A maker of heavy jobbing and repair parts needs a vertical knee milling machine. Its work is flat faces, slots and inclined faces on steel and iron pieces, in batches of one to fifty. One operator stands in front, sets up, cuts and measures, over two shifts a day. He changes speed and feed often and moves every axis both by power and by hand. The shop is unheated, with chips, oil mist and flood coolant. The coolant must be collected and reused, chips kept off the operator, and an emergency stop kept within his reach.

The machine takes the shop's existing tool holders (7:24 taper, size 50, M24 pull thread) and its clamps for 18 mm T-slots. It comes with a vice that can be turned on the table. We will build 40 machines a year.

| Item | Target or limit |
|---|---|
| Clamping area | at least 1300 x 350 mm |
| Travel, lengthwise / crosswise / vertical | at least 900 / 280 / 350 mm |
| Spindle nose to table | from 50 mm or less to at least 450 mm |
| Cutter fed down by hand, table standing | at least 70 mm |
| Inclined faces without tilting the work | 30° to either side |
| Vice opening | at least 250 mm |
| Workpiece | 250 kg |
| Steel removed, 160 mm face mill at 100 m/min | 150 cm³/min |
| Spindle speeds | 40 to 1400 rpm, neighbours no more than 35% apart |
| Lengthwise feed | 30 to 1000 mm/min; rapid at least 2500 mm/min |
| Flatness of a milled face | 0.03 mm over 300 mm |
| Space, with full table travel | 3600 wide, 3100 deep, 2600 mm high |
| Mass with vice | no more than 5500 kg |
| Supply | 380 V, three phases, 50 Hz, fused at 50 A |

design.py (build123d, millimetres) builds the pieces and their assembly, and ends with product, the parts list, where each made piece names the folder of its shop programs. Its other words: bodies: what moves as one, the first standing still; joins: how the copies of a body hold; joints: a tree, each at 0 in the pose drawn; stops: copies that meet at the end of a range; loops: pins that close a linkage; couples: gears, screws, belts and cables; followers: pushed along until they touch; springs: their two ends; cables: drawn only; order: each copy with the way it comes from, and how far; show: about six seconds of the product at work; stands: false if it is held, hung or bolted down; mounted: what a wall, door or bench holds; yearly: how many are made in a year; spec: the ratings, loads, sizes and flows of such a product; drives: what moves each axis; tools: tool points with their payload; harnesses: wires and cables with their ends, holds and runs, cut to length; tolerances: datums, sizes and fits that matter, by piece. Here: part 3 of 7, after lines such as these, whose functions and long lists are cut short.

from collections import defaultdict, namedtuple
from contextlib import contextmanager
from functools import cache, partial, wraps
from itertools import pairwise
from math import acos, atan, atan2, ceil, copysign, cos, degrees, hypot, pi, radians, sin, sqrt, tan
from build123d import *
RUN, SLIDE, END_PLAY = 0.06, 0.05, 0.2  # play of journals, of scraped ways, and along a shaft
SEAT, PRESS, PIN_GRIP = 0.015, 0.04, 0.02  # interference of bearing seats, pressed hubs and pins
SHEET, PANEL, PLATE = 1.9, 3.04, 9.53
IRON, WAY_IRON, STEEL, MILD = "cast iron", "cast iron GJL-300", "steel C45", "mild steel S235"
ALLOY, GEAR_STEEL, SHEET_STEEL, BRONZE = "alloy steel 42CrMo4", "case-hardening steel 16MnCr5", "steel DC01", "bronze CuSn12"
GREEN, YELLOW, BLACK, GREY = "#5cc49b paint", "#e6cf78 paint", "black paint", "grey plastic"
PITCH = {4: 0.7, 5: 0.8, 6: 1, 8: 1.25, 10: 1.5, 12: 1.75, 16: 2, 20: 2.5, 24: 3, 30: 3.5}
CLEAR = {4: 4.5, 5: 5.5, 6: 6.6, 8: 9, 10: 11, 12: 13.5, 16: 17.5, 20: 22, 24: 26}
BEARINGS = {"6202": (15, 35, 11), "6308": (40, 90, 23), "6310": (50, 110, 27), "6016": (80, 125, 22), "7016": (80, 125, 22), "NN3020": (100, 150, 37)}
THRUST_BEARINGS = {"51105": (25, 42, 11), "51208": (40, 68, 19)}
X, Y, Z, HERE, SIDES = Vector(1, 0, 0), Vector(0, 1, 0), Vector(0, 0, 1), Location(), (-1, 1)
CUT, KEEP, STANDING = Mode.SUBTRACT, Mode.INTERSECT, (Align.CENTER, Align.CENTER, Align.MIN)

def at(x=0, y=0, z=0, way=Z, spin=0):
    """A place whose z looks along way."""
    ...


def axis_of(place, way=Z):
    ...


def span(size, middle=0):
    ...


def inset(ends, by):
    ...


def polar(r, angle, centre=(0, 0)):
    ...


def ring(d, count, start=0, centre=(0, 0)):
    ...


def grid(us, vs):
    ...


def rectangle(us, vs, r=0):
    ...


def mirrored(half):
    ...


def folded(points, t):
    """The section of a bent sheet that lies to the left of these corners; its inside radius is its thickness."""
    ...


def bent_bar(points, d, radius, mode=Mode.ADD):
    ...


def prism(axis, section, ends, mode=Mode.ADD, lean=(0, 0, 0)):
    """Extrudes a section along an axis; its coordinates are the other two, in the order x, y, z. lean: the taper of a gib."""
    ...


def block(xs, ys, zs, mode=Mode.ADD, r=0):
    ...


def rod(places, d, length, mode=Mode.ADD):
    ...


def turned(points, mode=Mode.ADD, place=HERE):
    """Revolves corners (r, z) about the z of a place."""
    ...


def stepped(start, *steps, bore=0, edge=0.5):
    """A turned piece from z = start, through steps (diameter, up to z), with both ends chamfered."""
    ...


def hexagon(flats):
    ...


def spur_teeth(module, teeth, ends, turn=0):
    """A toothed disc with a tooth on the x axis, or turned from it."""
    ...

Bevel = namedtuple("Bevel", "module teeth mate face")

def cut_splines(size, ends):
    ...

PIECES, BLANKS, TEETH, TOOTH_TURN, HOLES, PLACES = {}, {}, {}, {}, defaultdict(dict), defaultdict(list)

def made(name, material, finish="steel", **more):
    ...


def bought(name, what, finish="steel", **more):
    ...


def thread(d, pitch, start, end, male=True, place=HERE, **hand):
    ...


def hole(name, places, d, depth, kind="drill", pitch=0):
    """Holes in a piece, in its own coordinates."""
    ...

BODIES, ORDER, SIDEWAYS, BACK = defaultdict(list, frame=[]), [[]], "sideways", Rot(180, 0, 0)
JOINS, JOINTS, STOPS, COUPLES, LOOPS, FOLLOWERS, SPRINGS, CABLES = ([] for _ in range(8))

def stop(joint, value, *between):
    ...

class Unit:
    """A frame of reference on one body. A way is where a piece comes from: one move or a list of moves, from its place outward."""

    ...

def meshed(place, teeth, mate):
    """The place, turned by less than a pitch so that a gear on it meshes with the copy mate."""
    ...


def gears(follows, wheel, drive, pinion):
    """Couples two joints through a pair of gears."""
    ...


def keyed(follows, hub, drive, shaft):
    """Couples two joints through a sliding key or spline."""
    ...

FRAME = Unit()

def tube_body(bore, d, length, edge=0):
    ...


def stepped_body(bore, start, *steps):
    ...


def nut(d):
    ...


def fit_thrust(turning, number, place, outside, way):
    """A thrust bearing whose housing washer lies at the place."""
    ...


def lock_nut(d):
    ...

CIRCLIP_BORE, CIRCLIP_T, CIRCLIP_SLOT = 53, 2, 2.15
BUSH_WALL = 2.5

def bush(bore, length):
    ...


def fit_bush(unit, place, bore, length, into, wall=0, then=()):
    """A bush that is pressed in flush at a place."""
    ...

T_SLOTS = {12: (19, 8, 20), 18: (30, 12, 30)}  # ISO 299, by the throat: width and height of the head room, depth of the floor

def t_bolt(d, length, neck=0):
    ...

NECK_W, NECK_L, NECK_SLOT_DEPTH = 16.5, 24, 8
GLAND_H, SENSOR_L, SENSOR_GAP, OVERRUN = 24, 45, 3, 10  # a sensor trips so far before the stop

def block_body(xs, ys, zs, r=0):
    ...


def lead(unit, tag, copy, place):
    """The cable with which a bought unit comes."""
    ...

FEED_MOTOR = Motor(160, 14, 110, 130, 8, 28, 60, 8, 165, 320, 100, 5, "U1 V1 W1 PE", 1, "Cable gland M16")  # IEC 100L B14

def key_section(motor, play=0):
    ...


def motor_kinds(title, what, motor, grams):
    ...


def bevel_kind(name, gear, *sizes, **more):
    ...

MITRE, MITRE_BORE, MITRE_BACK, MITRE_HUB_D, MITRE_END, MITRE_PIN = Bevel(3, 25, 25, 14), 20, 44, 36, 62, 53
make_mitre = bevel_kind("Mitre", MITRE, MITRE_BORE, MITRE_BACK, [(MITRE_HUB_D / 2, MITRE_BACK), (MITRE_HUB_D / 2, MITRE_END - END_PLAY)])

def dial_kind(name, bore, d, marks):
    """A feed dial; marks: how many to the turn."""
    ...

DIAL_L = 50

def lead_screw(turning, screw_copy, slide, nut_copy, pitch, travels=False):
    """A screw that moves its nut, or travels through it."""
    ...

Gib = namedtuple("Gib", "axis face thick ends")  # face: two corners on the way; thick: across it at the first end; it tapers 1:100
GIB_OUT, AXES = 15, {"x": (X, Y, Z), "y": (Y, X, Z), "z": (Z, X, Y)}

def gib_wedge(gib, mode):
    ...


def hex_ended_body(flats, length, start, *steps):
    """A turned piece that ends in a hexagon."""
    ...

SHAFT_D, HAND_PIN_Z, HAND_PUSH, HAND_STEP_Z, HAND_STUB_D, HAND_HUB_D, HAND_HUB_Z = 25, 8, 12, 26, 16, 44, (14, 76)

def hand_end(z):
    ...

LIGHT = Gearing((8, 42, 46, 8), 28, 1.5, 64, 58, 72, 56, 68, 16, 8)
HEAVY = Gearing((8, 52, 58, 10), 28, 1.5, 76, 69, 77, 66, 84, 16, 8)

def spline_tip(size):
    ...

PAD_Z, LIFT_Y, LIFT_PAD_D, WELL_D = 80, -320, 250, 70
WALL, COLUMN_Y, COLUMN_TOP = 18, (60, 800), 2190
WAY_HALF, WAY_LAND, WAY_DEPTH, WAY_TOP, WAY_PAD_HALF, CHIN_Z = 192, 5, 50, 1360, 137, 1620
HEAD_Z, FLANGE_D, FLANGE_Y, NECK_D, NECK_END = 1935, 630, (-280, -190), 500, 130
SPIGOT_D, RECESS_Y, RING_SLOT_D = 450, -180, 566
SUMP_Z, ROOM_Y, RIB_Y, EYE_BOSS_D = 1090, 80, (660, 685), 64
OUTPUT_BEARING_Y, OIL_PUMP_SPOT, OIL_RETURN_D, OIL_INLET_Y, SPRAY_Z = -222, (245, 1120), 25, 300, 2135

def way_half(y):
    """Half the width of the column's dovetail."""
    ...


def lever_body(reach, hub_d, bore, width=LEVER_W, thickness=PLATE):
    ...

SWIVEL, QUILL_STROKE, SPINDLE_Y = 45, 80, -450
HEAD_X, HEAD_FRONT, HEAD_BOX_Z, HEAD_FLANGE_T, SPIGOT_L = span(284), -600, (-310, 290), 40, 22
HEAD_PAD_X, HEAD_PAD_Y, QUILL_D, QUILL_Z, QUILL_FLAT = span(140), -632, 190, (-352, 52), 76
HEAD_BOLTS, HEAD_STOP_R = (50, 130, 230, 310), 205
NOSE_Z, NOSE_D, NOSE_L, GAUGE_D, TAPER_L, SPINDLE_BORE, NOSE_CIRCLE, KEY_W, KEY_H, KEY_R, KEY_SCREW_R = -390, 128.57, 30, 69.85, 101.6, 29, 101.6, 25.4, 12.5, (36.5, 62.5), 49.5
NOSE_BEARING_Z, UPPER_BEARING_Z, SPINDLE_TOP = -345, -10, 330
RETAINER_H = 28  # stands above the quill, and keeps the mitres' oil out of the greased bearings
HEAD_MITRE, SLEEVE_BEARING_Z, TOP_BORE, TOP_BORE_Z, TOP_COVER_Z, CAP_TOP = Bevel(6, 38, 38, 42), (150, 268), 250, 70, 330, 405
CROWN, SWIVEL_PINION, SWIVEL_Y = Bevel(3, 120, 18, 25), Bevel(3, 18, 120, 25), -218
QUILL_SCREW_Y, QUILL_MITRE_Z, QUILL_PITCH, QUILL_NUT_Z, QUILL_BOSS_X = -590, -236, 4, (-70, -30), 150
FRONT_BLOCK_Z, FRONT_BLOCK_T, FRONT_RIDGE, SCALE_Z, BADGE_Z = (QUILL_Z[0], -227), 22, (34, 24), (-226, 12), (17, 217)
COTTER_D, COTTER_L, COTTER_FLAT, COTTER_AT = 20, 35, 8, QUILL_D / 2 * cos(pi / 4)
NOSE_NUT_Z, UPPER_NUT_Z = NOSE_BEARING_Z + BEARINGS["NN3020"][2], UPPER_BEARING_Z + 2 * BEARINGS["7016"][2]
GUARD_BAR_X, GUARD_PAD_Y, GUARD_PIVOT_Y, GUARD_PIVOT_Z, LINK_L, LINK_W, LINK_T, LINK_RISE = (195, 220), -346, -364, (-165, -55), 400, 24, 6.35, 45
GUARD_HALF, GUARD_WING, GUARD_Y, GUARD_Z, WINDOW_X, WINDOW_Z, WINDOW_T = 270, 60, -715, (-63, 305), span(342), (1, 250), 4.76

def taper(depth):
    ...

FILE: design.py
@made("Spindle", ALLOY, threads=[thread(100, 2, NOSE_NUT_Z, NOSE_NUT_Z + 22), thread(80, 2, UPPER_NUT_Z, UPPER_NUT_Z + 18)])
def make_spindle():
    with BuildPart() as part:
        stepped(NOSE_Z, (NOSE_D, NOSE_Z + NOSE_L), (114, NOSE_BEARING_Z), (100 + SEAT, NOSE_NUT_Z - 2), (100, NOSE_NUT_Z + 22), (90, UPPER_BEARING_Z), (80 + SEAT, UPPER_NUT_Z - 2),
                (80, UPPER_NUT_Z + 18), (spline_tip(HEAVY.spline), SPINDLE_TOP), bore=SPINDLE_BORE, edge=1)
        turned([(0, NOSE_Z), taper(0), taper(TAPER_L), (taper(TAPER_L)[0], NOSE_Z + 140), (0, NOSE_Z + 140)], CUT)
        block(span(2 * NOSE_D), span(KEY_W), (NOSE_Z, NOSE_Z + KEY_H), CUT)
        cut_splines(HEAVY.spline, (UPPER_NUT_Z + 40, SPINDLE_TOP))
    return part.part


TOOL_TOP = NOSE_Z + TAPER_L + 22


@bought("Cutter", "end mill 20 in its holder, 7:24 no. 50", grams=3500, threads=[thread(24, 3, TOOL_TOP, TOOL_TOP - 50, False)])
def make_cutter():
    with BuildPart() as part:
        turned([(0, NOSE_Z - 3), taper(-3), taper(TAPER_L), (19.7, NOSE_Z + TAPER_L), (19.7, TOOL_TOP), (12, TOOL_TOP), (12, TOOL_TOP - 50), (0, TOOL_TOP - 50)])
        stepped(NOSE_Z - 170, (20, NOSE_Z - 105), (36, NOSE_Z - 15), (97.5, NOSE_Z - 3))
        for side in SIDES:
            block(sorted((side * 35.3, side * NOSE_D)), span(KEY_W + 0.3), (NOSE_Z - 15, NOSE_Z), CUT)
    return part.part


make_drive_key = made("Drive key", STEEL)(block_body, KEY_R, span(KEY_W - PIN_GRIP), span(2 * KEY_H))
make_drawbar = made("Drawbar", ALLOY, threads=[thread(24, 3, TOOL_TOP - 36, TOOL_TOP + 20)])(hex_ended_body, 27, 30, TOOL_TOP - 36, (24, SPINDLE_TOP), (44, SPINDLE_TOP + 12))
make_nose_cap = made("Nose cap", STEEL, "blackened steel")(stepped_body, NOSE_D + 0.63, QUILL_Z[0] - 14, (QUILL_D - 2, QUILL_Z[0]), (BEARINGS["NN3020"][1] - RUN, NOSE_BEARING_Z))
make_retainer = made("Bearing retainer", STEEL, threads=[thread(130, 2, 0, RETAINER_H)])(tube_body, 108, 130, RETAINER_H, 1)
make_output_mitre = bevel_kind("Output mitre", HEAD_MITRE, LIGHT.spline[1], 130, [(LIGHT.hub_d / 2, 130), (LIGHT.hub_d / 2, OUTPUT_BEARING_Y - BEARINGS["6310"][2] - SPINDLE_Y)], None, LIGHT.spline)
SLEEVE_SEAT_D, SLEEVE_WAIST, SLEEVE_THREAD = BEARINGS["6016"][0] + SEAT, (SLEEVE_BEARING_Z[0] + BEARINGS["6016"][2], SLEEVE_BEARING_Z[1]), (HEAD_BOX_Z[1] - 2, HEAD_BOX_Z[1] + 18)
SLEEVE = ((92, (130, SLEEVE_BEARING_Z[0])), (SLEEVE_SEAT_D, (SLEEVE_BEARING_Z[0], SLEEVE_WAIST[0])), (79.5, SLEEVE_WAIST), (SLEEVE_SEAT_D, (SLEEVE_WAIST[1], SLEEVE_THREAD[0])), (80, SLEEVE_THREAD))
make_spindle_mitre = bevel_kind("Spindle mitre", HEAD_MITRE, HEAVY.spline[1], 130, [(d / 2, z) for d, ends in SLEEVE for z in ends], None, HEAVY.spline, threads=[thread(80, 2, *SLEEVE_THREAD)])
CROWN_BACK = SWIVEL_Y - FLANGE_Y[0] - SPIGOT_L
make_crown = bevel_kind("Crown sector", CROWN, 280, CROWN_BACK, [(150, CROWN_BACK)], range(-20, 20))
make_swivel_pinion = bevel_kind("Swivel pinion", SWIVEL_PINION, MITRE_BORE, 184, [(MITRE_HUB_D / 2, 184), (MITRE_HUB_D / 2, SPIGOT_D / 2 - 1)])
make_swivel_shaft = made("Swivel shaft", STEEL, "blackened steel")(hex_ended_body, 24, 30, 162, (MITRE_BORE - RUN, FLANGE_D / 2 + END_PLAY), (36, FLANGE_D / 2 + 10))
make_quill_screw = made("Quill screw", STEEL, threads=[thread(20, QUILL_PITCH, 75, QUILL_NUT_Z[1] - QUILL_MITRE_Z - END_PLAY)])(
    stepped_body, 0, -100, (MITRE_BORE - RUN, 75), (20, QUILL_NUT_Z[1] - QUILL_MITRE_Z - END_PLAY), (14 - RUN, QUILL_NUT_Z[1] - QUILL_MITRE_Z + 20))
make_quill_shaft = made("Quill shaft", STEEL)(stepped_body, 0, 32, (MITRE_BORE - RUN, 245))
make_quill_dial = dial_kind("Quill dial", MITRE_BORE, 84, 40)
make_clamp_screw = made("Quill clamp screw", STEEL, "blackened steel", threads=[thread(24, 2, 6, 41)])(hex_ended_body, 36, 36, 0, (20, 6), (24, 44), (60, 58))
make_badge_plate = made("Badge plate", SHEET_STEEL, "dark grey paint")(block_body, inset(HEAD_PAD_X, 3), BADGE_Z, (0, PANEL), 6)


@made("Quill nut", BRONZE, "bronze", threads=[thread(20, QUILL_PITCH, *QUILL_NUT_Z, False)])
def make_quill_nut():
    with BuildPart() as part:
        block(span(40), (-36, 40), QUILL_NUT_Z)
        rod(at(0, 40, sum(QUILL_NUT_Z) / 2, Y), 32 + PRESS, SPINDLE_Y - QUILL_SCREW_Y - QUILL_D / 2 - 40 + 24)
        rod(at(z=QUILL_NUT_Z[0]), 20, 40, CUT)
    return part.part


@made("Cotter", BRONZE, "bronze")
def make_cotter():
    with BuildPart() as part:
        rod(at(z=-6), COTTER_D - RUN, COTTER_L + 6)
        prism("y", [(-COTTER_D, -COTTER_D), (COTTER_D, COTTER_D), (COTTER_D, -COTTER_D)], span(2 * COTTER_D), CUT)
        block((-COTTER_D, 0.3 - COTTER_FLAT), span(COTTER_D), (-6, COTTER_L), CUT)
    return part.part


@made("Top cover", IRON, GREEN)
def make_top_cover():
    _, d, width = BEARINGS["6016"]
    with BuildPart() as part:
        stepped(SLEEVE_BEARING_Z[0], (160, HEAD_BOX_Z[1] - 12), (TOP_BORE - RUN, HEAD_BOX_Z[1]), (170, TOP_COVER_Z), edge=0)
        block(inset(HEAD_X, 4), span(TOP_BORE + 6), (HEAD_BOX_Z[1], HEAD_BOX_Z[1] + WALL), r=24)
        for size, start, end in ((d, SLEEVE_BEARING_Z[0], SLEEVE_BEARING_Z[0] + width), (d - 14, *SLEEVE_BEARING_Z), (d, SLEEVE_BEARING_Z[1], TOP_COVER_Z)):
            rod(at(z=start), size, end - start, CUT)
    return part.part


@made("Drawbar cap", IRON, GREEN)
def make_drawbar_cap():
    with BuildPart() as part:
        stepped(TOP_COVER_Z, (170, TOP_COVER_Z + 12), (84, CAP_TOP), bore=64, edge=2)
    return part.part


@made("Front block", IRON, GREEN)
def make_front_block():
    with BuildPart() as part:
        prism("y", mirrored([(HEAD_PAD_X[1], 0), (HEAD_PAD_X[1], FRONT_BLOCK_T), *[(x, FRONT_BLOCK_T + FRONT_RIDGE[0] - x) for x in FRONT_RIDGE]]), FRONT_BLOCK_Z)
    return part.part


@made("Scale plate", SHEET_STEEL, "dark grey paint")
def make_scale_plate():
    with BuildPart() as part:
        block(inset(HEAD_PAD_X, 3), SCALE_Z, (0, PANEL), r=6)
        block(span(24), (QUILL_NUT_Z[0] - QUILL_STROKE, QUILL_NUT_Z[1]), (0, PANEL), CUT, r=4)
        for z in range(0, QUILL_STROKE + 1, 10):
            block((10, 24), span(3, sum(QUILL_NUT_Z) / 2 - z), (0, PANEL), CUT)
    return part.part


def fit_quill(head):
    quill = head.joint("quill", "slide", at(y=SPINDLE_Y), [-QUILL_STROKE, 0], holds_by=["Quill nut-1", "Quill screw-1"])
    spindle = quill.joint("spindle", "hinge")
    with quill.bench("quill", -Z * 750):
        barrel = quill.fit("Quill")
        with spindle.bench("spindle", -Z * 750):
            shaft = spindle.fit("Spindle")
            spindle.bearing("NN3020", NOSE_BEARING_Z, shaft, "quill", barrel, 720)
            spindle.fit(lock_nut(100), at(z=NOSE_NUT_Z), 700)
        for k in range(2):
            spindle.bearing("7016", UPPER_BEARING_Z + k * BEARINGS["7016"][2], shaft, "quill", barrel, 400)
        spindle.fit(lock_nut(80), at(z=UPPER_NUT_Z), 350)
        quill.hole(quill.fit("Bearing retainer", at(z=UPPER_NUT_Z), 350), [at(*spot, UPPER_NUT_Z + RETAINER_H) for spot in ring(118, 2)], 5, 6)
        cap = quill.fit("Nose cap", way=-100)
        quill.screws(at(z=QUILL_Z[0], way=-Z), ring(170, 6), 8, [(cap, 14)], barrel, sink=8.5)
        spindle.hole(shaft, [at(*spot, NOSE_Z, -Z) for spot in ring(NOSE_CIRCLE, 4, 45)], 16, 25, "tap")
        for spin in (0, 180):
            key = spindle.fit("Drive key", at(z=NOSE_Z, spin=spin), -50)
            spindle.screws(at(z=NOSE_Z + KEY_H, way=-Z, spin=spin), [(KEY_SCREW_R, 0)], 12, [(key, 2 * KEY_H)], shaft, sink=12.5)
    return quill, spindle

def fit_quill_feed(head, quill):
    apex = Pos(0, QUILL_SCREW_Y, QUILL_MITRE_Z)
    quill.hole("Quill-1", at(0, -QUILL_D / 2, sum(QUILL_NUT_Z) / 2, -Y), 32, 25, "bore")
    quill_nut = quill.fit("Quill nut", at(y=QUILL_SCREW_Y - SPINDLE_Y), -Y * 150, press="Quill-1")
    upright = head.joint("quill screw", "hinge", apex)
    lower = upright.fit("Mitre", at(way=-Z), -Y * 150)
    across = head.joint("quill dial", "hinge", head.frame.inverse() * meshed(head.frame * apex * at(way=X, spin=90), MITRE.teeth, lower))
    upper = across.copy("Mitre")
    head.step([upper], [Z * 10, -Y * 150])
    head.hole("Head-1", at(0, QUILL_SCREW_Y, QUILL_Z[0], -Z), 20, QUILL_NUT_Z[0] - QUILL_Z[0], "bore")
    head.hole("Head-1", at(0, QUILL_SCREW_Y, QUILL_NUT_Z[1], -Z), 14, 22, "bore")
    upright.cross_pin(-MITRE_PIN, 6, MITRE_HUB_D, lower, upright.fit("Quill screw", way=-400), -Y)
    across.hole("Head-1", at(z=QUILL_BOSS_X), MITRE_BORE, QUILL_BOSS_X - MITRE_END, "bore")
    shaft = across.fit("Quill shaft", way=250)
    across.cross_pin(MITRE_PIN, 6, MITRE_HUB_D, upper, shaft, Y)
    across.set_screw(QUILL_BOSS_X + DIAL_L - 9, 6, MITRE_BORE - RUN, 54, across.fit("Quill dial", at(z=QUILL_BOSS_X + END_PLAY)))
    across.pin(at(16, 0, 222, X), 6, 32, shaft)
    gears("quill dial", upper, "quill screw", lower)
    lead_screw("quill screw", "Quill screw-1", "quill", quill_nut, QUILL_PITCH)
    for end in (-QUILL_STROKE, 0):
        stop("quill", end, quill_nut, "Head-1")
    face = at(y=HEAD_PAD_Y, way=-Y)
    for name, zs, t, d, sink in (("Front block", (QUILL_Z[0] + 16, QUILL_MITRE_Z - MITRE_END - 14), FRONT_BLOCK_T, 8, 8.5), ("Scale plate", (-170, 0), PANEL, 5, 0), ("Badge plate", inset(BADGE_Z, 12), PANEL, 5, 0)):
        head.screws(face, grid(span(108), zs), d, [(head.fit(name, face), t)], "Head-1", sink)
    # The clamp: a screw wedges a cotter against the quill
    side = at(-COTTER_AT, SPINDLE_Y - COTTER_AT, QUILL_MITRE_Z, -X)
    head.hole("Head-1", side * Pos(0, 0, HEAD_X[1] - COTTER_AT), COTTER_D, HEAD_X[1] - COTTER_AT + 14, "bore")
    head.hole("Head-1", side * Pos(0, 0, HEAD_X[1] - COTTER_AT), 24, HEAD_X[1] - COTTER_AT - COTTER_L - 2, "tap", 2)
    cotter = head.fit("Cotter", side)
    head.pin(at(-COTTER_AT - 22, HEAD_FRONT, QUILL_MITRE_Z, -Y), 8, SPINDLE_Y - round(COTTER_AT) - COTTER_FLAT - HEAD_FRONT, "Head-1")
    stop("quill clamp", 0, head.joint("quill clamp", "screw", side * Pos(0, 0, COTTER_L), [0, 7200], pitch=2, comes_out=True).fit("Quill clamp screw"), cotter)


def fit_head(output):
    head, apex = FRAME.joint("head", "hinge", at(z=HEAD_Z), [-SWIVEL, SWIVEL], Y, holds_by=["Nut M16-1", "Head-1"], after={"z axis": Z_RANGE[0]}), Pos(0, SWIVEL_Y, HEAD_Z)
    for angle in sorted(HEAD_BOLTS, key=lambda angle: abs(angle - 180)):  # the farthest from the entry hole first
        x, z = polar(RING_SLOT_D / 2, angle)
        bolt = head.copy(t_bolt(16, 80, NECK_L), at(x, FLANGE_Y[0] + T_SLOTS[18][2] - T_SLOTS[18][1], z, -Y, angle))
        head.step([bolt], -Y * 60, turn={"at": head.point(0, 0, 0), "axis": [0, 1, 0], "angle": (angle + 180) % 360 - 180})
    later, seats = len(ORDER[-1]), [at(x, FLANGE_Y[0] - HEAD_FLANGE_T, z, -Y) for x, z in (polar(RING_SLOT_D / 2, angle) for angle in HEAD_BOLTS)]
    with head.bench("head", -Y * 300):
        casting = head.fit("Head")
        head.hole(casting, seats, CLEAR[16], HEAD_FLANGE_T)
        crown = head.fit("Crown sector", at(y=SWIVEL_Y, way=-Y, spin=180), Y * 60)
        head.screws(at(y=FLANGE_Y[0] + SPIGOT_L, way=Y), [polar(167, a) for a in (-105, -35, 35, 105)], 8, [(crown, 20)], casting, sink=11)
        head_peg = head.peg(at(HEAD_STOP_R, FLANGE_Y[0] + SPIGOT_L, way=Y), 12, 60, 20, casting)
        quill, spindle = fit_quill(head)
        fit_quill_feed(head, quill)
        sleeve = head.joint("spindle mitre", "hinge", at(y=SPINDLE_Y))
        with head.bench("top cover", Z * 300):
            cover = head.fit("Top cover", at(y=SPINDLE_Y))
            with sleeve.bench("spindle mitre", -Z * 200):
                mitre = sleeve.fit("Spindle mitre")
                sleeve.bearing("6016", SLEEVE_BEARING_Z[0], mitre, "head", cover, 200)
            sleeve.bearing("6016", SLEEVE_BEARING_Z[1], mitre, "head", cover, 100)
            sleeve.fit(lock_nut(80), at(z=HEAD_BOX_Z[1]), 80)
        head.screws(at(0, SPINDLE_Y, HEAD_BOX_Z[1]), grid(span(226), span(210)), 12, [(cover, WALL)], casting)
        head.screws(at(0, SPINDLE_Y, TOP_COVER_Z), ring(148, 3, 30), 8, [(head.fit("Drawbar cap", at(y=SPINDLE_Y)), 12)], cover)
        head.screw_in("Gland", HEAD_OIL_PORT, cover, WALL + 12)
    head.fit_round(nut(16), seats, -Y * 24)
    spindle.fit("Cutter", way=-140)
    spindle.fit("Drawbar", way=750)
    mounted, ORDER[-1][later:] = ORDER[-1][later:], []
    # What meshes with the head's gears goes into the column first
    driver = output.fit("Output mitre", at(z=RIB_Y[0] - SPINDLE_Y, way=-Z), Z * 150)
    output.set_screw(RIB_Y[0] - SPINDLE_Y - 150, 8, spline_tip(LIGHT.spline), LIGHT.hub_d, driver)
    swivel = FRAME.joint("swivel shaft", "hinge", meshed(apex * at(way=-X), SWIVEL_PINION.teeth, crown))
    swivel.hole("Column-1", at(z=FLANGE_D / 2), MITRE_BORE, (FLANGE_D - SPIGOT_D) / 2 + 1, "bore")
    pinion = swivel.copy("Swivel pinion")
    FRAME.step([pinion], -Y * 150)
    swivel.cross_pin(204, 8, MITRE_HUB_D, pinion, swivel.fit("Swivel shaft"), -X)
    for side in SIDES:
        x, z = polar(HEAD_STOP_R, -side * (SWIVEL + 2 * degrees(atan2(6, sqrt(HEAD_STOP_R ** 2 - 36)))))
        stop("head", side * SWIVEL, head_peg, FRAME.peg(at(x, RECESS_Y, HEAD_Z + z, -Y), 12, 70, WALL, "Column-1"))
    ORDER[-1] += mounted
    keyed("spindle mitre", mitre, "spindle", "Spindle-1")
    gears("output shaft", driver, "spindle mitre", mitre)
    gears("swivel shaft", pinion, "head", crown)
    return head


HEAD_OIL_PORT = at(0, SPINDLE_Y + 104, HEAD_BOX_Z[1] + WALL)


# ================================================================ Chip guard, on four parallel links

PIVOT_D, PIVOT_L, HANDLE_SPAN = 10, 8, 88
LINK_END = polar(LINK_L, 180 - LINK_RISE)
GUARD_BAR_Z = span(GUARD_PIVOT_Z[1] - GUARD_PIVOT_Z[0] + 40)


@made("Guard", SHEET_STEEL, YELLOW)
def make_guard():
    with BuildPart() as part:
        prism("z", folded(mirrored([(-GUARD_HALF - GUARD_WING, GUARD_Y + GUARD_WING), (-GUARD_HALF, GUARD_Y)]), SHEET), GUARD_Z)
        prism("y", rectangle(WINDOW_X, WINDOW_Z, 4), span(10, GUARD_Y), CUT)
    return part.part


@bought("Bow handle", "bow handle 88, M6", "chrome", grams=60)
def make_bow_handle():
    with BuildPart() as part:
        bent_bar([(x, 0, z) for x, z in mirrored([(HANDLE_SPAN / 2, 0), (HANDLE_SPAN / 2, 32)])], 11, 14)
    return part.part


@bought("Pivot screw", "shoulder screw 10 x 8, M8", "blackened steel", threads=[thread(8, PITCH[8], 0, -12)])
def make_pivot_screw():
    with BuildPart() as part:
        stepped(-12, (8, 0), (PIVOT_D - RUN, PIVOT_L), (16, PIVOT_L + 7))
        prism("z", hexagon(5), (PIVOT_L + 3, PIVOT_L + 7), CUT)
    return part.part


make_window = made("Guard window", "PC", "clear")(block_body, inset(WINDOW_X, -22), inset(WINDOW_Z, -22), (0, WINDOW_T), 6)
make_head_bar = made("Head bar", MILD, YELLOW)(block_body, span(GUARD_BAR_X[1] - GUARD_BAR_X[0]), (-16, GUARD_PAD_Y - GUARD_PIVOT_Y), GUARD_BAR_Z)
make_guard_bar = made("Guard bar", MILD, YELLOW)(block_body, span(GUARD_BAR_X[1] - GUARD_BAR_X[0]), (GUARD_Y + SHEET - GUARD_PIVOT_Y - LINK_END[0], 14), GUARD_BAR_Z)
make_guard_link = made("Guard link", MILD, YELLOW)(lever_body, LINK_L, LINK_W, PIVOT_D + 0.2, LINK_W, LINK_T)
make_friction_washer = bought("Friction washer", "friction washer 10 x 24 x 2", "black rubber", material="polyurethane rubber")(tube_body, PIVOT_D, LINK_W, 2)
hole("Guard link", at(LINK_L, 0, LINK_T), PIVOT_D + 0.2, LINK_T)


def fit_guard(head):
    middle, level, links = sum(GUARD_BAR_X) / 2, sum(GUARD_PIVOT_Z) / 2, {}
    for side, hand in zip(SIDES, ("left", "right")):
        bar = head.fit("Head bar", at(side * middle, GUARD_PIVOT_Y, level) * Rot(0, 90 - 90 * side, 0), -Y * 100)
        head.screws(at(side * middle, GUARD_PAD_Y, level, -Y), grid((0,), span(30)), 8, [(bar, GUARD_PAD_Y - GUARD_PIVOT_Y + 16)], "Head-1", sink=8.5)
        for up, z, height in zip(SIDES, GUARD_PIVOT_Z, ("lower", "upper")):
            name, pivot = f"{hand} {height} link", at(side * GUARD_BAR_X[1], GUARD_PIVOT_Y, z, X * side)
            peg = head.peg(Pos(0, 0, -up * (LINK_W / 2 + 4) / cos(radians(LINK_RISE))) * pivot, 8, 20, 12, bar)
            washer = head.fit("Friction washer", pivot, 30)
            leads = dict(holds_by=[washer, "Guard link-1"], after={"z axis": Z_RANGE[0]}) if not links else {}
            unit = head.joint(name, "hinge", pivot, [0, 2 * LINK_RISE], Z * side, **leads)
            link = unit.fit("Guard link", at(z=PIVOT_L - LINK_T, spin=side * (180 - LINK_RISE)), 30)
            head.screw_in("Pivot screw", pivot, bar, 15, "tap")
            stop(name, LINK_RISE * (1 + up), link, peg)
            links[name] = (unit, Pos(0, *LINK_END) * pivot, side)
    first = next(iter(links.values()))
    guard = Unit(head.frame, Unit(head.frame, first[0].body).joint("guard", "hinge", first[1], [0, 2 * LINK_RISE]).body)
    inside, front = at(y=GUARD_Y + SHEET, way=-Y), at(y=GUARD_Y, way=Y)
    with guard.bench("guard", -Y * 200):
        sheet, pane = guard.fit("Guard"), guard.fit("Guard window", inside * Pos(0, 0, -WINDOW_T), Y * 100)
        guard.bolts(inside * Pos(0, 0, -WINDOW_T), grid(inset(WINDOW_X, 10), inset(WINDOW_Z, -11)), 5, [(pane, WINDOW_T), (sheet, SHEET)])
        handle = guard.fit("Bow handle", at(0, GUARD_Y, GUARD_Z[0] + 22, -Y))
        guard.screws(Pos(0, 0, GUARD_Z[0] + 22) * front, grid(span(HANDLE_SPAN), (0,)), 6, [(sheet, SHEET)], handle)
        bars = {side: guard.fit("Guard bar", at(side * middle, GUARD_PIVOT_Y + LINK_END[0], level + LINK_END[1]) * Rot(0, 90 - 90 * side, 0), Y * 100) for side in SIDES}
        for side, bar in bars.items():
            guard.screws(inside, grid((side * middle,), span(110, level + LINK_END[1])), 6, [(sheet, SHEET)], bar)
    for name, (_, end, side) in links.items():
        guard.fit("Friction washer", end, Y * 40)
        guard.screw_in("Pivot screw", end, bars[side], 15, "tap", 30)
        if end is not first[1]:
            LOOPS.append({"between": [name, "guard"], "at": guard.point(*end.position), "axis": [1, 0, 0]})


# ================================================================ Knee; z from the top of its ways

KNEE_Z, SADDLE_Y, Z_RANGE, Y_RANGE, FEED_PITCH = 915, -530, [-170, 250], [-50, 270], 6
KNEE_HALF, KNEE_FRONT, KNEE_BOTTOM, KNEE_WALL, KNEE_COVER_T = 200, -940, -460, 14, 22
KNEE_WAY_HALF, KNEE_WAY_T, HUMP_HALF, HUMP_H, SLOT_HALF = 235, 35, 98, 19, 84
EAR_HALF, EAR_T, EAR_TOP, STRIP_T, KNEE_STOP, KNEE_STOP_D, Z_SENSOR_X = 265, 35, 190, 48, (-100, -95), 20, 225
# Shafts as (x, z); the feed motor turns the main shaft, and that a loose gear on each axis's shaft
MAIN_SHAFT, TABLE_SHAFT, LIFT_SHAFT, CRANK_SHAFT, CROSS_SHAFT, FEED_MOTOR_SHAFT = (-145, -225), (0, -60), (0, -145), (-85, -145), (111, -106), (-64, -333)
FEED_MODULE, GEAR_W, CLUTCH_D, CUP_L, MAGNET_END, CLUTCH_L, CUP_CIRCLE, PINNED_HUB_D, PINNED_HUB_L = 2, 20, 82, 14, 44, 58, 50, 40, 16
CROSS_WALL_Y, GEAR_GAP, BRUSH_R = span(30, KNEE_FRONT + GEAR_W + CLUTCH_L + 2 * END_PLAY + 15), 18, 33
MOTOR_WALL_Y, BRIDGE_Y, BRIDGE_Z, PILLAR_Y, RAPID_Y = (-545, -525), (-385, -285), (-262, -215), (-450, -420), -501
FEED_WINDOW_Y, FEED_WINDOW_Z = (-514, -108), (-424, -131)
KNEE_LEVEL_SPOT = (-130, -370)  # the oil's level: the lowest gears dip, and the selector's shaft stays above it
BRACKET_Y, BRACKET_Z, BRACKET_WALL_Y, JOURNAL_D = (-85, 36), (2, 22), (-85, -MITRE_BACK - END_PLAY), 56
BRACKET_WEB_Y, BRACKET_BOSSES, BRACKET_RIB = -49, ((CROSS_SHAFT, 94), (TABLE_SHAFT, 76)), (60, -54, 24)  # the rib: x, foot, thickness
TABLE_SPLINE, LIFT_PINION, LIFT_WHEEL = (6, 21, 25, 5), Bevel(4, 18, 36, 24), Bevel(4, 36, 18, 24)
LIFT_D, LIFT_JOURNAL, LIFT_END, LIFT_NUT_TOP, LIFT_NUT_L, PEDESTAL_D = 55, 40, -740, KNEE_Z + Z_RANGE[0] + BRIDGE_Z[0], 90, 130
THRUST_Z, DIAL_BOSS_Y, CROSS_SCREW_END, FEED_SCREW_D = BRIDGE_Z[1] - 25, -1010, -240, 40
HAND_Y = DIAL_BOSS_Y - END_PLAY - DIAL_L
SLOT_Y = (SADDLE_Y + Y_RANGE[0] + BRACKET_Y[0], SADDLE_Y + Y_RANGE[1] + BRACKET_Y[1])
KNEE_SECTION = mirrored([(KNEE_HALF, KNEE_BOTTOM), (KNEE_HALF, -KNEE_WAY_T), (KNEE_WAY_HALF, -KNEE_WAY_T), (KNEE_WAY_HALF, 0), (HUMP_HALF, 0), (HUMP_HALF, HUMP_H)])
KNEE_GIB = Gib("z", [(-way_half(y) - SLIDE, y) for y in (WAY_LAND, STRIP_T - 4)], (-16, 0), (EAR_TOP + GIB_OUT, KNEE_BOTTOM))


def forward(spot, y=0):
    """A place on a shaft of the knee that looks at the operator."""
    return at(spot[0], y, spot[1], -Y)


def backward(spot, y=0):
    return at(spot[0], y, spot[1], Y)


@made("Knee", WAY_IRON, GREEN)
def make_knee():
    inner, roof, floor = span(2 * (KNEE_HALF - KNEE_WALL)), -KNEE_WAY_T, KNEE_BOTTOM + KNEE_WALL
    with BuildPart() as part:
        prism("y", KNEE_SECTION, (KNEE_FRONT, -EAR_T))
        prism("y", mirrored([(EAR_HALF, KNEE_BOTTOM), (EAR_HALF, EAR_TOP)]), (-EAR_T, -SLIDE))
        prism("y", mirrored([(inner[1], floor, 15), (inner[1], roof, 15), (SLOT_HALF, roof), (SLOT_HALF, HUMP_H - KNEE_WALL)]), (KNEE_FRONT, -EAR_T), CUT)
        rod(backward(MAIN_SHAFT, KNEE_FRONT), 90, 2 * GEAR_W, CUT)
        block(span(2 * SLOT_HALF), SLOT_Y, (0, HUMP_H), CUT)
        prism("x", rectangle(FEED_WINDOW_Y, FEED_WINDOW_Z, 8), (-KNEE_HALF, inner[0]), CUT)
        block(inset(inner, 30), (KNEE_FRONT + 40, MOTOR_WALL_Y[0] - 40), (KNEE_BOTTOM, floor), CUT, r=20)
        # Walls for the shafts and the motor, and the bridge that stands on the lift screw, with a well round the pedestal
        block(inner, CROSS_WALL_Y, (MAIN_SHAFT[1], HUMP_H - KNEE_WALL - 5))
        rod(backward(MAIN_SHAFT, CROSS_WALL_Y[0]), 60, CROSS_WALL_Y[1] - CROSS_WALL_Y[0])
        block(span(2 * KNEE_HALF), MOTOR_WALL_Y, (KNEE_BOTTOM, -175))
        block((-KNEE_HALF + 2, KNEE_HALF), BRIDGE_Y, BRIDGE_Z)
        block((-KNEE_HALF + 2, inner[0] + 16), BRIDGE_Y, (KNEE_BOTTOM, roof))
        rod(at(0, LIFT_Y, KNEE_BOTTOM), PEDESTAL_D + 36, BRIDGE_Z[1] - KNEE_BOTTOM)
        block(span(60), (PILLAR_Y[0], BRIDGE_Y[0]), BRIDGE_Z)
        block(span(60), PILLAR_Y, (BRIDGE_Z[1], LIFT_SHAFT[1] + 30))
        for y in inset(BRIDGE_Y, 8):
            block(span(30, MAIN_SHAFT[0]), span(16, y), (BRIDGE_Z[1], MAIN_SHAFT[1] + 46))
        rod(backward(MAIN_SHAFT, BRIDGE_Y[0]), 46, BRIDGE_Y[1] - BRIDGE_Y[0])
        rod(at(0, LIFT_Y, KNEE_BOTTOM), PEDESTAL_D + 10, BRIDGE_Z[0] - KNEE_BOTTOM, CUT)
        prism("y", rectangle(span(KNEE_STOP_D + 12, KNEE_STOP[0]), inset([KNEE_STOP[1] - z for z in Z_RANGE[::-1]], -KNEE_STOP_D / 2), 8), (-14, 0), CUT)
    return part.part


@made("Knee cover", IRON, GREEN)
def make_knee_cover():
    with BuildPart() as part:
        prism("y", mirrored([(KNEE_HALF + 7, KNEE_BOTTOM, 8), (KNEE_HALF + 7, -2, 8), (HUMP_HALF, -2), (HUMP_HALF, HUMP_H, 5)]), (KNEE_FRONT - KNEE_COVER_T, KNEE_FRONT))
        rod([forward(spot, KNEE_FRONT) for spot in (CRANK_SHAFT, CROSS_SHAFT)], 112, KNEE_FRONT - DIAL_BOSS_Y)
    return part.part


def strip_body(side):
    with BuildPart() as part:
        section = [(EAR_HALF, -SLIDE), (EAR_HALF, STRIP_T), (way_half(STRIP_T) + SLIDE, STRIP_T), (way_half(-SLIDE) + SLIDE, -SLIDE)]
        prism("z", [(side * x, y) for x, y in section], (KNEE_BOTTOM, EAR_TOP))
        if side < 0:
            gib_wedge(KNEE_GIB._replace(face=[(-x, y) for x, y in section[2:]]), CUT)
    return part.part


@made("Pedestal", IRON, GREEN)
def make_pedestal():
    with BuildPart() as part:
        stepped(PAD_Z, (LIFT_PAD_D - 20, PAD_Z + 22), (PEDESTAL_D + 36, PAD_Z + 110), (PEDESTAL_D, LIFT_NUT_TOP - 20), bore=80, edge=0)
    return part.part


@made("Nut bracket", "ductile iron", GREEN)
def make_nut_bracket():
    with BuildPart() as part:
        prism("z", [(BRACKET_RIB[0] + x, y) for x, y in mirrored([(BRACKET_RIB[2] / 2 + 0.8, BRACKET_WEB_Y), (BRACKET_RIB[2] / 2 - 0.8, BRACKET_Y[1])])], (BRACKET_RIB[1], BRACKET_Z[1]))
        prism("x", [(BRACKET_WEB_Y, BRACKET_Z[1]), (BRACKET_Y[1], BRACKET_Z[0] + 1), (BRACKET_WEB_Y, BRACKET_RIB[1])], span(2 * SLOT_HALF), KEEP)
        prism("x", [*[(y, BRACKET_Z[1]) for y in BRACKET_Y], (BRACKET_Y[1], BRACKET_Z[0] + 1), (BRACKET_WEB_Y, BRACKET_Z[0] - 0.6), (BRACKET_Y[0], BRACKET_Z[0])], span(2 * SLOT_HALF - 8))
        prism("y", [(-SLOT_HALF + 4, BRACKET_Z[0]), (-40, -101), (40, -101), (CROSS_SHAFT[0] - 20, CROSS_SHAFT[1] - 40), (CROSS_SHAFT[0] + 20, CROSS_SHAFT[1] + 40),
                    (SLOT_HALF - 4, -42), (SLOT_HALF - 4, BRACKET_Z[0])], (BRACKET_WALL_Y[0], BRACKET_WEB_Y))
        for spot, d in BRACKET_BOSSES:
            rod(backward(spot, BRACKET_WALL_Y[0]), d, BRACKET_WALL_Y[1] - BRACKET_WALL_Y[0])
    return part.part


def flat_gear_body(teeth, bore, width, hub_l=0, motor=None, module=FEED_MODULE, turn=0):
    with BuildPart() as part:
        spur_teeth(module, teeth, (0, width), turn)
        if hub_l:
            rod(at(way=-Z), bore + PINNED_HUB_D - SHAFT_D, hub_l)
        rod(at(z=-hub_l), bore, hub_l + width, CUT)
        if motor:
            prism("z", key_section(motor, 0.3), (-hub_l, width), CUT)
    return part.part


def flat_gear(title, teeth, *sizes):
    made(f"{title} {teeth}", GEAR_STEEL)(flat_gear_body, teeth, *sizes)
    TEETH[f"{title} {teeth}"] = (FEED_MODULE, teeth)
    return f"{title} {teeth}"


@made("Table shaft", ALLOY)
def make_table_shaft():
    with BuildPart() as part:
        stepped(EAR_T - 19, (20 - RUN, EAR_T + 2), (spline_tip(TABLE_SPLINE), 20 - SLOT_Y[0]), (SHAFT_D - RUN, 15 - KNEE_FRONT))
        cut_splines(TABLE_SPLINE, (EAR_T + 2, 10 - SLOT_Y[0]))
    return part.part


def feed_thread(start, end, male=True, place=HERE):
    """Tr40x6 LH: turned clockwise, the handles move the table to the right and the saddle back, and shut the vice"""
    return thread(FEED_SCREW_D, FEED_PITCH, start, end, male, place, left=True)


CLUTCH = "electromagnetic multi-plate clutch 24 V 20 W, 63 Nm, with slip ring"
BRUSHES, BRUSH_BOOT = {"Clutch brush": SENSOR_L, "Long clutch brush": 55}, 6  # the lead leaves through a boot, clear of the wall
CROSS_SHOULDER = -CROSS_WALL_Y[1] - THRUST_BEARINGS["51105"][2]
CROSS_NUT_AT = -KNEE_FRONT + KNEE_COVER_T + 18 + THRUST_BEARINGS["51105"][2]
LIFT_SHOULDER = THRUST_Z - THRUST_BEARINGS["51208"][2]
make_clutch_cup = bought("Clutch cup", CLUTCH, grams=350, threads=[thread(6, 1, 0, 12, False, at(*spot)) for spot in ring(CUP_CIRCLE, 3)])(tube_body, SHAFT_D + 1, CLUTCH_D, CUP_L)
make_clutch_magnet = bought("Clutch magnet", CLUTCH, grams=1100)(stepped_body, SHAFT_D, CUP_L + SLIDE, (CLUTCH_D, MAGNET_END), (PINNED_HUB_D, CLUTCH_L))
make_brush, make_long_brush = [bought(name, f"slip ring brush M12x1, {length} long, 24 V, with lead and jam nut", "brass", grams=30, threads=[thread(12, 1, 6, length)])(
    stepped_body, 0, 0, (6, 6), (12, length), (5, length + BRUSH_BOOT)) for name, length in BRUSHES.items()]
make_left_strip, make_right_strip = [made(name, WAY_IRON, GREEN)(strip_body, side) for name, side in zip(("Left strip", "Right strip"), SIDES)]
make_lift_screw = made("Lift screw", STEEL, threads=[thread(LIFT_D, FEED_PITCH, LIFT_END, LIFT_SHOULDER)])(stepped_body, 0, LIFT_END, (LIFT_D, LIFT_SHOULDER), (LIFT_JOURNAL - RUN, LIFT_SHAFT[1] - 30))
make_lift_nut = made("Lift nut", BRONZE, "bronze", threads=[thread(LIFT_D, FEED_PITCH, -LIFT_NUT_L, 0, False)])(stepped_body, LIFT_D, -LIFT_NUT_L, (80 - RUN, -20), (PEDESTAL_D - 6, 0))
make_feed_nut = made("Feed nut", BRONZE, "bronze", threads=[feed_thread(-20, 40, False)])(stepped_body, FEED_SCREW_D, -20, (JOURNAL_D - RUN, 0), (88, 12), (JOURNAL_D, 40))
make_cross_screw = made("Cross screw", STEEL, threads=[feed_thread(-CROSS_SCREW_END, CROSS_SHOULDER - 30), thread(SHAFT_D, 1.5, CROSS_NUT_AT - 2, CROSS_NUT_AT + 12)])(
    stepped_body, 0, -CROSS_SCREW_END, (FEED_SCREW_D, CROSS_SHOULDER), *hand_end(-HAND_Y))
make_crank_shaft = made("Crank shaft", STEEL)(stepped_body, 0, -CROSS_WALL_Y[1] - GEAR_GAP - GEAR_W - PINNED_HUB_L - 2, *hand_end(-HAND_Y))
make_lift_shaft = made("Lift shaft", STEEL)(stepped_body, 0, 56 - LIFT_Y, (SHAFT_D - RUN, -CROSS_WALL_Y[0]))
make_main_shaft = made("Main feed shaft", STEEL)(stepped_body, 0, -BRIDGE_Y[1] - CLUTCH_L - GEAR_W - PINNED_HUB_L - 2, (SHAFT_D - RUN, 15 - KNEE_FRONT))
make_shaft_collar = made("Shaft collar", STEEL)(tube_body, SHAFT_D, PINNED_HUB_D - 2, PINNED_HUB_L, 0.5)
make_lift_pinion = bevel_kind("Lift pinion", LIFT_PINION, SHAFT_D, 78, [(PINNED_HUB_D / 2, 78), (PINNED_HUB_D / 2, LIFT_Y - PILLAR_Y[1] - END_PLAY)])
make_lift_wheel = bevel_kind("Lift wheel", LIFT_WHEEL, LIFT_JOURNAL, 45, [(32, 45), (32, LIFT_SHAFT[1] - BRIDGE_Z[1] - END_PLAY)])
# A circlip behind the journal keeps a sliding mitre from being dragged into mesh; groove to DIN 471
CIRCLIP_Z = END_PLAY - BRACKET_Y[0]
CIRCLIP_GROOVE = (CIRCLIP_Z + CIRCLIP_T - CIRCLIP_SLOT, CIRCLIP_Z + CIRCLIP_T)
SLIDING_HUB = [(d / 2, z) for d, ends in ((JOURNAL_D - RUN, (MITRE_BACK, CIRCLIP_GROOVE[0])), (CIRCLIP_BORE, CIRCLIP_GROOVE), (JOURNAL_D - RUN, (CIRCLIP_GROOVE[1], 6 - BRACKET_Y[0]))) for z in ends]
make_splined_mitre = bevel_kind("Splined mitre", MITRE, TABLE_SPLINE[1], MITRE_BACK, SLIDING_HUB, None, TABLE_SPLINE)
OUT_OF_WINDOW, OUT_OF_SLOT = -X * 350, Z * 400


def in_mesh(unit, name, place, teeth, mate):
    """A shaft or loose gear that is turned to mesh with the copy mate."""
    return unit.joint(name, "hinge", unit.frame.inverse() * meshed(unit.frame * place, teeth, mate))


def lay_in(knee, unit, name, place, way):
    """Puts a piece in along a way that is given in the knee's directions."""
    copy = unit.copy(name, place)
    knee.step([copy], way)
    return copy


def fit_loose_gear(knee, unit, gear_sizes, way):
    """Gears that idle on a bush, from z = 0 down, screwed to a clutch's cup."""
    with knee.bench(unit.body, way):
        level, layers = 0, []
        for teeth, width in gear_sizes:
            level -= width
            layers.append((unit.fit(flat_gear("Loose gear", teeth, SHAFT_D + 2 * BUSH_WALL, width), at(z=level), -50), width))
        unit.fit(bush(SHAFT_D, -level), at(z=level), 50, press=layers[0][0])
        cup = unit.fit("Clutch cup")
        unit.screws(at(way=-Z), ring(CUP_CIRCLE, 3), 6, layers, cup, sink=6.5, wall=CUP_L)
    return [cup] + [gear for gear, _ in layers]


def fit_lift(knee):
    lift = knee.joint("lift screw", "hinge", at(y=LIFT_Y))
    knee.hole("Knee-1", at(0, LIFT_Y, BRIDGE_Z[0], -Z), THRUST_BEARINGS["51208"][1] + 0.5, THRUST_Z - BRIDGE_Z[0], "bore")
    fit_bush(knee, at(0, LIFT_Y, BRIDGE_Z[1]), LIFT_JOURNAL, BRIDGE_Z[1] - THRUST_Z, "Knee-1", then=[OUT_OF_SLOT])
    wheel = lift.fit("Lift wheel", at(z=LIFT_SHAFT[1], way=-Z), OUT_OF_SLOT)
    fit_thrust(lift, "51208", at(z=THRUST_Z, way=-Z), knee.body, -Z * 300)
    lift_screw = lift.fit("Lift screw", way=-350)
    lift.cross_pin(BRIDGE_Z[1] + 12, 12, 64, wheel, lift_screw, X, then=[Y * 90, -X * 70, OUT_OF_SLOT])
    shaft = in_mesh(knee, "lift shaft", forward(LIFT_SHAFT), LIFT_PINION.teeth, wheel)
    pinion = lay_in(knee, shaft, "Lift pinion", at(z=-LIFT_Y), OUT_OF_SLOT)
    gear_at = at(z=-CROSS_WALL_Y[1] - GEAR_GAP - GEAR_W)
    large = lay_in(knee, shaft, flat_gear("Pinned gear", 51, SHAFT_D, GEAR_W, PINNED_HUB_L), gear_at, [Y * 5, -Z * 450])
    crank = in_mesh(knee, "crank shaft", forward(CRANK_SHAFT), 34, large)
    small = lay_in(knee, crank, flat_gear("Pinned gear", 34, SHAFT_D, GEAR_W, PINNED_HUB_L), gear_at, [Y * 40, -Z * 450])
    shaft.cross_pin(-PILLAR_Y[1] - 11, 8, PINNED_HUB_D, pinion, shaft.fit("Lift shaft", way=600), Y)
    crank.fit("Crank shaft")
    for unit, gear, bar in ((shaft, large, "Lift shaft-1"), (crank, small, "Crank shaft-1")):
        unit.cross_pin(gear_at.position.Z - PINNED_HUB_L / 2, 8, PINNED_HUB_D, gear, bar, -Y)
    lead_screw("lift screw", lift_screw, "z axis", "Lift nut-1", FEED_PITCH, True)
    gears("lift shaft", pinion, "lift screw", wheel)
    gears("crank shaft", small, "lift shaft", large)
    return crank


def fit_feed_nuts(unit, faces, wall, holder, ways):
    """Two nuts, one on each face of a wall; the second is turned to take up the backlash before its holes are tapped."""
    unit.hole(holder, faces[0], JOURNAL_D, wall, "bore")
    nuts = []
    for face, start, then in zip(faces, (0, 45), ways):
        nuts.append(unit.fit("Feed nut", face, [axis_of(face) * 22, *then]))
        unit.screws(face, ring(73, 4, start), 8, [(nuts[-1], 12)], holder, then=[axis_of(face) * 26, *then])
    return nuts

def fit_feed_drive(knee, saddle):
    casting = "Knee-1"
    for place, bore, length, then in [(forward(spot, CROSS_WALL_Y[0]), SHAFT_D, 30, []) for spot in (MAIN_SHAFT, TABLE_SHAFT, LIFT_SHAFT, CRANK_SHAFT, CROSS_SHAFT)] + [
            (forward(MAIN_SHAFT, MOTOR_WALL_Y[0]), SHAFT_D, 20, [Vector(30, -50, 0), -Z * 300]), (forward(LIFT_SHAFT, PILLAR_Y[0]), SHAFT_D, 30, [])]:
        fit_bush(knee, place, bore, length, casting, then=then)
    fit_bush(knee, forward(TABLE_SHAFT, -EAR_T), 20, 20, casting, EAR_T)
    for y in (CROSS_WALL_Y[0], MOTOR_WALL_Y[0]):  # the drill's way to the rear brushes
        knee.hole(casting, Pos(0, 0, BRUSH_R) * forward(MAIN_SHAFT, y), 14, 30)
    knee.hole(casting, forward(MAIN_SHAFT, BRIDGE_Y[0]), SHAFT_D + 2 * BUSH_WALL, BRIDGE_Y[1] - BRIDGE_Y[0], "bore")
    knee.fit(bush(SHAFT_D, 30), forward(MAIN_SHAFT, BRIDGE_Y[1]), [Y * 35, OUT_OF_WINDOW], press=casting)
    front, rapid_at, feed_at = KNEE_FRONT + END_PLAY + GEAR_W, backward(MAIN_SHAFT, RAPID_Y + GEAR_W + 15), forward(MAIN_SHAFT, BRIDGE_Y[1] + END_PLAY + CLUTCH_L)
    seats = [(backward(spot, front), CROSS_WALL_Y[0], 30) for spot in (TABLE_SHAFT, CRANK_SHAFT, CROSS_SHAFT)] + [(rapid_at, BRIDGE_Y[0], 16), (feed_at, BRIDGE_Y[1] - 16, 16)]
    for net, (place, y, wall) in zip(KNEE_WAYS["clutches"].split(), seats):
        tip, brush = Pos(0, 0, BRUSH_R) * place * Pos(0, 0, MAGNET_END), list(BRUSHES)[place is rapid_at]
        knee.hole(casting, forward((tip.position.X, tip.position.Z), y), 12, wall, "port", 1)
        lead(knee, net.lower(), knee.fit(brush, tip, -50), tip * Pos(0, 0, BRUSHES[brush] + BRUSH_BOOT))
    with knee.bench("nut bracket", [Y * Y_RANGE[1], -Z * 20, Y * 115, -Z * 200, OUT_OF_WINDOW * 1.2]):
        bracket = saddle.fit("Nut bracket")
        saddle.hole(bracket, forward(TABLE_SHAFT, BRACKET_Y[0]), JOURNAL_D, BRACKET_WALL_Y[1] - BRACKET_WALL_Y[0], "bore")
        sliding = saddle.joint("splined mitre", "hinge", forward(TABLE_SHAFT))
        mitre = sliding.fit("Splined mitre", way=-150)
        sliding.fit("Circlip", at(z=CIRCLIP_Z), 20, snap=mitre)
    cross_nuts = fit_feed_nuts(saddle, (forward(CROSS_SHAFT, BRACKET_WALL_Y[0]), backward(CROSS_SHAFT, BRACKET_WALL_Y[1])), BRACKET_WALL_Y[1] - BRACKET_WALL_Y[0], bracket,
                               ([-Z * 450], [Y * 170, -X * CROSS_SHAFT[0], OUT_OF_SLOT]))
    crank, cross, table = fit_lift(knee), knee.joint("cross screw", "hinge", forward(CROSS_SHAFT)), knee.joint("table shaft", "hinge", forward(TABLE_SHAFT))
    fit_thrust(cross, "51105", at(z=-CROSS_WALL_Y[1], way=-Z), knee.body, [-Z * 20, -Y * 400])
    knee.hole(casting, backward(CROSS_SHAFT, -SLIDE), FEED_SCREW_D + 2, EAR_T, "bore")
    shafts = {table: table.fit("Table shaft", way=950), crank: "Crank shaft-1", cross: cross.fit("Cross screw", way=-1150)}
    loose, mate = {}, None
    for unit, spot, title in ((table, TABLE_SHAFT, "table"), (cross, CROSS_SHAFT, "cross"), (crank, CRANK_SHAFT, "lift")):
        magnet = unit.fit("Clutch magnet", at(z=-front, way=-Z), Z * 300)
        unit.cross_pin(-front - CLUTCH_L + 7, 8, PINNED_HUB_D, magnet, shafts[unit], -Y)
        gear = in_mesh(knee, f"{title} gear", backward(spot, front), 60, mate) if mate else knee.joint(f"{title} gear", "hinge", backward(spot, front))
        loose[title] = [magnet, *fit_loose_gear(knee, gear, [(60, GEAR_W)], -Y * 300)]
        mate = mate or loose[title][2]
    # The main shaft: rapid and feed clutch. Drawn with the rapid clutch and the table's clutch closed
    main, rapid, feed = in_mesh(knee, "main feed shaft", forward(MAIN_SHAFT), 40, loose["lift"][2]), knee.joint("rapid gear", "hinge", rapid_at), knee.joint("feed gear", "hinge", feed_at)
    later = len(ORDER[-1])
    rapid_cup, feed_pinion, rapid_wheel = fit_loose_gear(knee, rapid, [(45, 15), (89, GEAR_W)], [Vector(-4.5, 0, 6), Vector(-10, 0, -4), OUT_OF_WINDOW])
    _, feed_wheel = fit_loose_gear(knee, feed, [(92, GEAR_W)], OUT_OF_WINDOW)
    gear_steps, ORDER[-1][later:] = ORDER[-1][later:], []
    rotor = in_mesh(knee, "feed motor", backward(FEED_MOTOR_SHAFT, MOTOR_WALL_Y[0]), 46, rapid_wheel)
    knee.hole(casting, forward(FEED_MOTOR_SHAFT, MOTOR_WALL_Y[0]), FEED_MOTOR.spigot, MOTOR_WALL_Y[1] - MOTOR_WALL_Y[0], "bore")
    with knee.bench("feed motor", -Y * 480):
        case = knee.copy("Feed motor case", FEED_MOTOR_PLACE)
        knee.step([case, rotor.copy("Feed motor shaft")], Y * 100)
        motor_pinion = rotor.fit(flat_gear("Motor pinion", 46, FEED_MOTOR.shaft, GEAR_W, PINNED_HUB_L, FEED_MOTOR), at(z=RAPID_Y - MOTOR_WALL_Y[0]), 60)
        rotor.set_screw(RAPID_Y - MOTOR_WALL_Y[0] - PINNED_HUB_L / 2, 6, FEED_MOTOR.shaft, FEED_MOTOR.shaft + PINNED_HUB_D - SHAFT_D, motor_pinion)
    knee.screws(backward(FEED_MOTOR_SHAFT, MOTOR_WALL_Y[0]), ring(FEED_MOTOR.circle, 4, 45), FEED_MOTOR.screw, [(casting, MOTOR_WALL_Y[1] - MOTOR_WALL_Y[0])], case, wall=FEED_MOTOR.flange_t, then=[Y * 48, OUT_OF_WINDOW])
    collars = [(lay_in(knee, main, "Shaft collar", at(z=z), [Y * 10, OUT_OF_WINDOW]), z + PINNED_HUB_L / 2) for z in (END_PLAY - RAPID_Y, -feed_at.position.Y - GEAR_W - END_PLAY - PINNED_HUB_L)]
    ORDER[-1] += gear_steps
    hubs = [(lay_in(knee, main, "Clutch magnet", at(z=-place.position.Y, way=way), OUT_OF_WINDOW), -place.position.Y + way.Z * (CLUTCH_L - 7)) for place, way in ((rapid_at, -Z), (feed_at, Z))]
    bar = main.fit("Main feed shaft", way=800)
    driver = main.fit(flat_gear("Pinned gear", 40, SHAFT_D, GEAR_W, PINNED_HUB_L), at(z=-front), 100)
    for hub, z in hubs:
        main.cross_pin(z, 8, PINNED_HUB_D, hub, bar, -X)
    main.cross_pin(-front - PINNED_HUB_L / 2, 8, PINNED_HUB_D, driver, bar, -Y, then=[-Y * 30, Z * 200])
    for collar, z in collars:
        main.set_screw(z, 6, SHAFT_D - RUN, PINNED_HUB_D - 2, collar, -X)
    for feed_nut in cross_nuts:
        lead_screw("cross screw", shafts[cross], "y axis", feed_nut, FEED_PITCH)
    keyed("table shaft", shafts[table], "splined mitre", mitre)
    keyed("table gear", loose["table"][1], "table shaft", loose["table"][0])
    gears("cross gear", loose["cross"][2], "table gear", mate)
    gears("lift gear", loose["lift"][2], "table gear", mate)
    gears("main feed shaft", driver, "lift gear", loose["lift"][2])
    keyed("rapid gear", rapid_cup, "main feed shaft", hubs[0][0])
    gears("feed motor", motor_pinion, "rapid gear", rapid_wheel)
    return crank, cross, feed_pinion, feed_wheel


FEED_MOTOR_PLACE = backward(FEED_MOTOR_SHAFT, MOTOR_WALL_Y[0]) * Rot(0, 0, -90)
make_feed_motor_case, make_feed_motor_shaft, make_feed_motor_lid = motor_kinds("Feed motor", "three-phase motor 380 V 3 kW 1430 rpm, flange 160, with oil seal", FEED_MOTOR, 24000)
